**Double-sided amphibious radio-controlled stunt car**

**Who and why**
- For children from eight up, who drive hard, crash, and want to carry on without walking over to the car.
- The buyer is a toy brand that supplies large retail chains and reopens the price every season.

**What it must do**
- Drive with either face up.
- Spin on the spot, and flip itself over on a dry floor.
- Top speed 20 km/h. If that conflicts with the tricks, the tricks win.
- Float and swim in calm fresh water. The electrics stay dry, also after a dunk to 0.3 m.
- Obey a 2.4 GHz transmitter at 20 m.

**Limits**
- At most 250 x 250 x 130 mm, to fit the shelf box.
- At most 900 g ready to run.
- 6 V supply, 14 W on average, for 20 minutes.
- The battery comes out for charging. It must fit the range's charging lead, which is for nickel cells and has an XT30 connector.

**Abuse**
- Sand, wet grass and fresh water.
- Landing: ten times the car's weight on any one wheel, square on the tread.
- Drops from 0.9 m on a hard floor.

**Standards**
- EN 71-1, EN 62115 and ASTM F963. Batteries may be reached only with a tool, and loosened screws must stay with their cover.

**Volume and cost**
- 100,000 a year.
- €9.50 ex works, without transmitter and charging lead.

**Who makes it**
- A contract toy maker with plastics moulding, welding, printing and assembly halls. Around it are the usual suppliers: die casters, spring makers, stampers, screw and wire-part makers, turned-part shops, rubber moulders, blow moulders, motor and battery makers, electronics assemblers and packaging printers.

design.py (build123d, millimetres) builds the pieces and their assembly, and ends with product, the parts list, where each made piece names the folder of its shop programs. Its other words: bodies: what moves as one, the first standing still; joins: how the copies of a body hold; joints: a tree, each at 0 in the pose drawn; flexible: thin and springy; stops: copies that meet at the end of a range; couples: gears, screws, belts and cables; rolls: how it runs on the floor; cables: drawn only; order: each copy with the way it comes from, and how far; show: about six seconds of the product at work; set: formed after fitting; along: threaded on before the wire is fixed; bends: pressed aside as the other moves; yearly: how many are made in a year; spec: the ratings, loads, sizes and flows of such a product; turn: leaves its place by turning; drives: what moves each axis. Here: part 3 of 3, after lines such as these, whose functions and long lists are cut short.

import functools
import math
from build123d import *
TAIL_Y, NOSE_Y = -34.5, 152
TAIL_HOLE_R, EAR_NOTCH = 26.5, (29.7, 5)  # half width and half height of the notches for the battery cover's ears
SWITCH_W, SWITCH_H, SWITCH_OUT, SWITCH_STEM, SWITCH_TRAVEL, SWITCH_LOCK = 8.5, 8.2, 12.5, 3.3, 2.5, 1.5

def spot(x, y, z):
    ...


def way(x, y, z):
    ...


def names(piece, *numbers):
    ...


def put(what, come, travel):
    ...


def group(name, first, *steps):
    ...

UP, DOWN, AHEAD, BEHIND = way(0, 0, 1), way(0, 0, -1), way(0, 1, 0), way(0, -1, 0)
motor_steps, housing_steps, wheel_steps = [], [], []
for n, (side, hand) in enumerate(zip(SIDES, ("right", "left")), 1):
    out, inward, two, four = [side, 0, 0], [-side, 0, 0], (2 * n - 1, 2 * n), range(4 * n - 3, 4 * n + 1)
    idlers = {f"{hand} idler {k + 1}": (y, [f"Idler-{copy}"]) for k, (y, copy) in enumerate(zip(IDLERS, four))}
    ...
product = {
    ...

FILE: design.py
    "order": [
        {"put": ["Core tub-1"]}, put([*names("Cover nut", 1, 2), "Cap nut-1"], BEHIND, 15), {"put": ["Lead bung-1"], "path": [way(0, 5, 0), way(0, 0, 40)]}, *motor_steps,
        group("board", ["Receiver board-1"], put(["Switch-1", "Switch stem-1"], UP, 10), put(names("Motor socket", 1, 2), UP, 10)), put("@board", UP, 20),
        put(names("Board screw", 1, 2), UP, 25), put(names("Motor plug", 1, 2), AHEAD, 10),
        group("core lid", ["Core lid-1"], put("Core gasket-1", DOWN, 25), put("Boot-1", UP, 10), put("Boot ring-1", UP, 10)), put("@core lid", UP, 35), put(names("Core screw", *range(1, 9)), UP, 25),
        *housing_steps,
        group("lower shell", ["Lower shell-1"], put(["Right green insert-1", "Left green insert-1"], DOWN, 25)), put("@lower shell", DOWN, 50),
        group("upper shell", ["Upper shell-1"], put(["Right red insert-1", "Left red insert-1"], UP, 25), put("Button-1", DOWN, 55)), put("@upper shell", UP, 50),
        put(names("Pod screw", 1, 2), UP, 25), put(names("Pod screw", 3, 4) + names("Nose screw", 1, 2), DOWN, 55),
        put("Water plug-1", DOWN, 15),
        *wheel_steps,
        put("Battery pack-1", BEHIND, 75),
        # The socket hangs on leads that were soldered to the board before it went in
        group("battery link", ["Battery socket-1"], put("Battery plug-1", [-1, 0, 0], 10)),
        group("cover", ["Battery cover-1"], put("Cover ring-1", AHEAD, 10), put(names("Cover screw", 1, 2), BEHIND, 15), put(names("Retaining washer", 1, 2), AHEAD, 12), put("@battery link", AHEAD, 10)),
        put("@cover", BEHIND, 25), group("cap", ["Tail cap-1"], put("Retaining washer-3", AHEAD, 12)),
        {"put": ["@cap"], "turn": {"at": spot(0, TAIL_Y + 1.5, TAIL_HOLE_R - 1), "axis": [-1, 0, 0], "angle": 8}, "path": [way(0, 0, -1.6), way(0, -20, 0)]}, put("Cap screw-1", BEHIND, 25),
    ],
    "show": [{"move": {"button": SWITCH_TRAVEL}, "seconds": 0.4}, {"move": {"button": SWITCH_LOCK}, "seconds": 0.2}, {"move": {"roll": 500}, "seconds": 1.8}, {"move": {"roll": -200}, "seconds": 2},
             {"move": {"roll": 0}, "seconds": 1}, {"move": {"button": SWITCH_TRAVEL}, "seconds": 0.2}, {"move": {"button": 0}, "seconds": 0.4}],
    "spec": {"size": [None, 220, None], "grams": 700, "volts": 6, "watts": 14, "run_hours": 0.33},
}
